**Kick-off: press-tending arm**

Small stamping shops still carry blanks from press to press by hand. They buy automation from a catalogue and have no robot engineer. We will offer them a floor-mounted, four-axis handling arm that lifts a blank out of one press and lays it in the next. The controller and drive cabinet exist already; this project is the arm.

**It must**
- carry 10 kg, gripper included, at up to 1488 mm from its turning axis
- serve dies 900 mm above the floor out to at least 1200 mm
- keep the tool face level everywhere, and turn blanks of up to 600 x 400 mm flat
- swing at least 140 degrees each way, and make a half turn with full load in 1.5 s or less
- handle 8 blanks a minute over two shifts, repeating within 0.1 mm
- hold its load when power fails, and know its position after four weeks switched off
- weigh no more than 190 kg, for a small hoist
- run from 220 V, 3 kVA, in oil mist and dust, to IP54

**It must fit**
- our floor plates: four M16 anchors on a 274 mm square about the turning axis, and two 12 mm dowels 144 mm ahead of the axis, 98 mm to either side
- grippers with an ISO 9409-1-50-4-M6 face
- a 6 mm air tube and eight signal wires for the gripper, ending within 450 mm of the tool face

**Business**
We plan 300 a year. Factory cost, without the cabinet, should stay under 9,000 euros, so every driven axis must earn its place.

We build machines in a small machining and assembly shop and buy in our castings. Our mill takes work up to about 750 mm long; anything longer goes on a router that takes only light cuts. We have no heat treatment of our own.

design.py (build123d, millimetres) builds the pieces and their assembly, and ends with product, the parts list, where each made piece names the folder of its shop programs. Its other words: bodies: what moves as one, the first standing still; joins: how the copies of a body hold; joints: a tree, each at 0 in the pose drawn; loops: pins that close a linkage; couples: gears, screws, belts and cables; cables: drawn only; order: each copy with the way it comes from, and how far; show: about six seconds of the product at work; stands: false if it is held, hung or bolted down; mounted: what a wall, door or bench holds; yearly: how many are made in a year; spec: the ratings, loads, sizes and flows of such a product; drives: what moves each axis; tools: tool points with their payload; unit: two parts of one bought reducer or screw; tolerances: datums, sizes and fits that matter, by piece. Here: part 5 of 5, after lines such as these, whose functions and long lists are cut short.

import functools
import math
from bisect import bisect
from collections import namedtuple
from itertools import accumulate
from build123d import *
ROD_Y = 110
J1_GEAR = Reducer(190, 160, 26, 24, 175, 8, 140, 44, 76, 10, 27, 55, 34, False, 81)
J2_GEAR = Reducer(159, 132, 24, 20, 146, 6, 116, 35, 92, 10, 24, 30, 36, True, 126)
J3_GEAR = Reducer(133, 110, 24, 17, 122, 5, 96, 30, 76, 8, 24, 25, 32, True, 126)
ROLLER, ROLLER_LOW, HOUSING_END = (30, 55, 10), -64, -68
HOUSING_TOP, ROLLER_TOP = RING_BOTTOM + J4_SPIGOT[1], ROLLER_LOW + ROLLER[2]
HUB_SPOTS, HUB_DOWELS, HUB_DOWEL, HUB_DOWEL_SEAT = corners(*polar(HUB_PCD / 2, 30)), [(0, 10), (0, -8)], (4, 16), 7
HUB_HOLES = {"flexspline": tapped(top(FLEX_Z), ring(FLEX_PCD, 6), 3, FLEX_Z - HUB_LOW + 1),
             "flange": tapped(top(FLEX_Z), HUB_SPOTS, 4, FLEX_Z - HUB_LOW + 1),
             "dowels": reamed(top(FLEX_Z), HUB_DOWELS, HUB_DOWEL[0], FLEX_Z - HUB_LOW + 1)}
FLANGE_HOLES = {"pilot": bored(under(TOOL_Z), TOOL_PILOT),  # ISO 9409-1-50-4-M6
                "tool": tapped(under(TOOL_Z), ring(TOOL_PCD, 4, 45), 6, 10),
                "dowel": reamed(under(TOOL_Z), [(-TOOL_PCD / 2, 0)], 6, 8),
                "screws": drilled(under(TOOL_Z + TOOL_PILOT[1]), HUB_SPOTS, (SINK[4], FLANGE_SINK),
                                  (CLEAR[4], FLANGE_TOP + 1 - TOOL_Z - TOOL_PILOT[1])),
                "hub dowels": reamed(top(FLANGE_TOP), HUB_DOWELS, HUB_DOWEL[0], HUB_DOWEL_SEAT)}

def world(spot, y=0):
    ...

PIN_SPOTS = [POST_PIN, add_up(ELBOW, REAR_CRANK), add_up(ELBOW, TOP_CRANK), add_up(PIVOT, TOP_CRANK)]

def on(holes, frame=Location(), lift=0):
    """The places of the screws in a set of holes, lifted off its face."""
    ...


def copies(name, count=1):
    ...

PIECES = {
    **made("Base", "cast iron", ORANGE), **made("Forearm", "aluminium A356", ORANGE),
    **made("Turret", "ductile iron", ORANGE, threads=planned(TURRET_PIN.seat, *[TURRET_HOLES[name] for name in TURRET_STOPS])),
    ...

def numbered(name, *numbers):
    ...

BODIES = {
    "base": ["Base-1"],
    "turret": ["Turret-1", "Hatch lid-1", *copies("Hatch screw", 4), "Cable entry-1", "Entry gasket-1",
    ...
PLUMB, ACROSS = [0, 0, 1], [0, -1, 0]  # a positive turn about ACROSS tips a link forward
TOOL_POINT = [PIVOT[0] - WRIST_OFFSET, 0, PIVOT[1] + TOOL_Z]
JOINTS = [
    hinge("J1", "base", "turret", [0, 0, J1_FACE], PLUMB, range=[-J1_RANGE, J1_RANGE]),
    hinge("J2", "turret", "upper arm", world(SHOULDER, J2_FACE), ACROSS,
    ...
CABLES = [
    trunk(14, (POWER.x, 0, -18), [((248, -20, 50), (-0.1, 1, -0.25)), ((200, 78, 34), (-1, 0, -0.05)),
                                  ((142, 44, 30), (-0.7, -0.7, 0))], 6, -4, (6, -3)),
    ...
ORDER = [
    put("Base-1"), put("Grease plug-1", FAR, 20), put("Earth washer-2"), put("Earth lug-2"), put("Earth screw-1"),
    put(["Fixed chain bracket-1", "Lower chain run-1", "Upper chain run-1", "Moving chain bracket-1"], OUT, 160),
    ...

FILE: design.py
def dowel_places(holes, face, seat):
    """The hub's two dowels share the torque, so their holes are held to 0.015 from the bearing's face and seat, and gauged."""
    return {"general": "ISO 2768-mK", "datums": [[ROLLER[0] / 2 + 1, 0, face], [ROLLER[0] / 2, 0, seat]],
            "features": [{"at": list(place.position), "d": HUB_DOWEL[0], "size": "H7", "position": 0.015}
                         for place in on(holes, lift=-HUB_DOWEL_SEAT / 2)]}


J4_RATIO = 80
product = {
    "name": "Four-axis press-tending arm",
    "yearly": 300,
    "pieces": PIECES,
    "bodies": BODIES,
    # Every screw and pin but the earth points' is set with threadlocker, which also seals the threads that pass through a wall.
    # Flange sealant on the carriers' faces closes their screw holes off from the grease. Neither is listed as a join
    "joins": [["Cell pad-1", "Connector lid-1", "glue"], ["Cell pad-2", "Cell strap-1", "glue"], ["Seam seal-1", "Base-1", "glue"],
              ["Pivot seal-1", "Elbow plate-1", "press"], ["Pivot seal-2", "Wrist-1", "press"],
              ["Pivot seal-3", "Wrist-1", "press"], ["J4 seal-1", "J4 cover-1", "press"],
              ["Earth stud-1", "Connector lid-1", "weld"],
              *[[dowel, "Turret-1", "press"] for dowel in (*copies("Post dowel", 2), "Carrier dowel-1")],
              *[[dowel, "Upper arm-1", "press"] for dowel in numbered("Carrier dowel", 2, 3)]],
    "tolerances": {"Output hub": dowel_places(HUB_HOLES["dowels"], ROLLER_TOP, ROLLER_TOP - 2),
                   "Tool flange": dowel_places(FLANGE_HOLES["hub dowels"], ROLLER_LOW, ROLLER_LOW + 2)},
    "joints": JOINTS,
    "loops": [{"between": ["rear rod", "plate"], "at": world(PIN_SPOTS[1], ROD_Y), "axis": ACROSS},
              {"between": ["top rod", "wrist"], "at": world(PIN_SPOTS[3], ROD_Y), "axis": ACROSS}],
    "couples": [*[{"follows": f"{axis} rotor", "drive": axis, "ratio": ratio,
                   "between": [f"{axis} input gear-1", f"{axis} crankshaft-1"], "unit": True}
                  for axis, ratio in (("J1", J1_GEAR.ratio - 1), ("J2", J2_GEAR.ratio), ("J3", -J3_GEAR.ratio))],
                {"follows": "J4 rotor", "drive": "J4", "ratio": -J4_RATIO,
                 "between": ["Wave generator-1", "Flexspline-1"], "unit": True}],
    # rated: the motor's torque times the ratio at 80 %, or the reducer's rating where that is less
    "drives": [{"joint": axis, "by": [f"{axis} stator-1", f"{axis} rotor-1"], "rated": rated,
                "peak": peak, "speed": speed, "brake": True}
               for axis, rated, peak, speed in (("J1", 305, 920, 190), ("J2", 412, 1029, 140),
                                                ("J3", 240, 612, 140), ("J4", 22, 43, 225))],
    "tools": [{"on": "Tool flange-1", "at": TOOL_POINT, "payload_kg": 10}],
    "cables": CABLES,
    "order": ORDER,
    "show": [{"move": {"J1": -85, "J2": 22, "J3": 38, "J4": 85}, "seconds": 1.2}, {"move": {"J2": 58, "J3": -6}, "seconds": 0.7},
             {"move": {"J2": 62, "J3": -3}, "seconds": 0.3},
             {"move": {"J2": 20, "J3": 42}, "seconds": 0.7}, {"move": {"J1": 85, "J4": -85}, "seconds": 1.4},
             {"move": {"J2": 62, "J3": -3}, "seconds": 0.8},
             {"move": {"J2": 22, "J3": 38}, "seconds": 0.6}, {"move": {"J1": 0, "J2": 0, "J3": 0, "J4": 0}, "seconds": 1.1}],
    # four M16 anchors and two dowels, which belong to the site, hold the foot
    "stands": False,
    "mounted": ["Base-1"],
    "spec": {"grams": 165000, "volts": 220, "watts": 3000, "ip": 54, "mates": [["Tool flange-1", "PCD 50"]]},
}
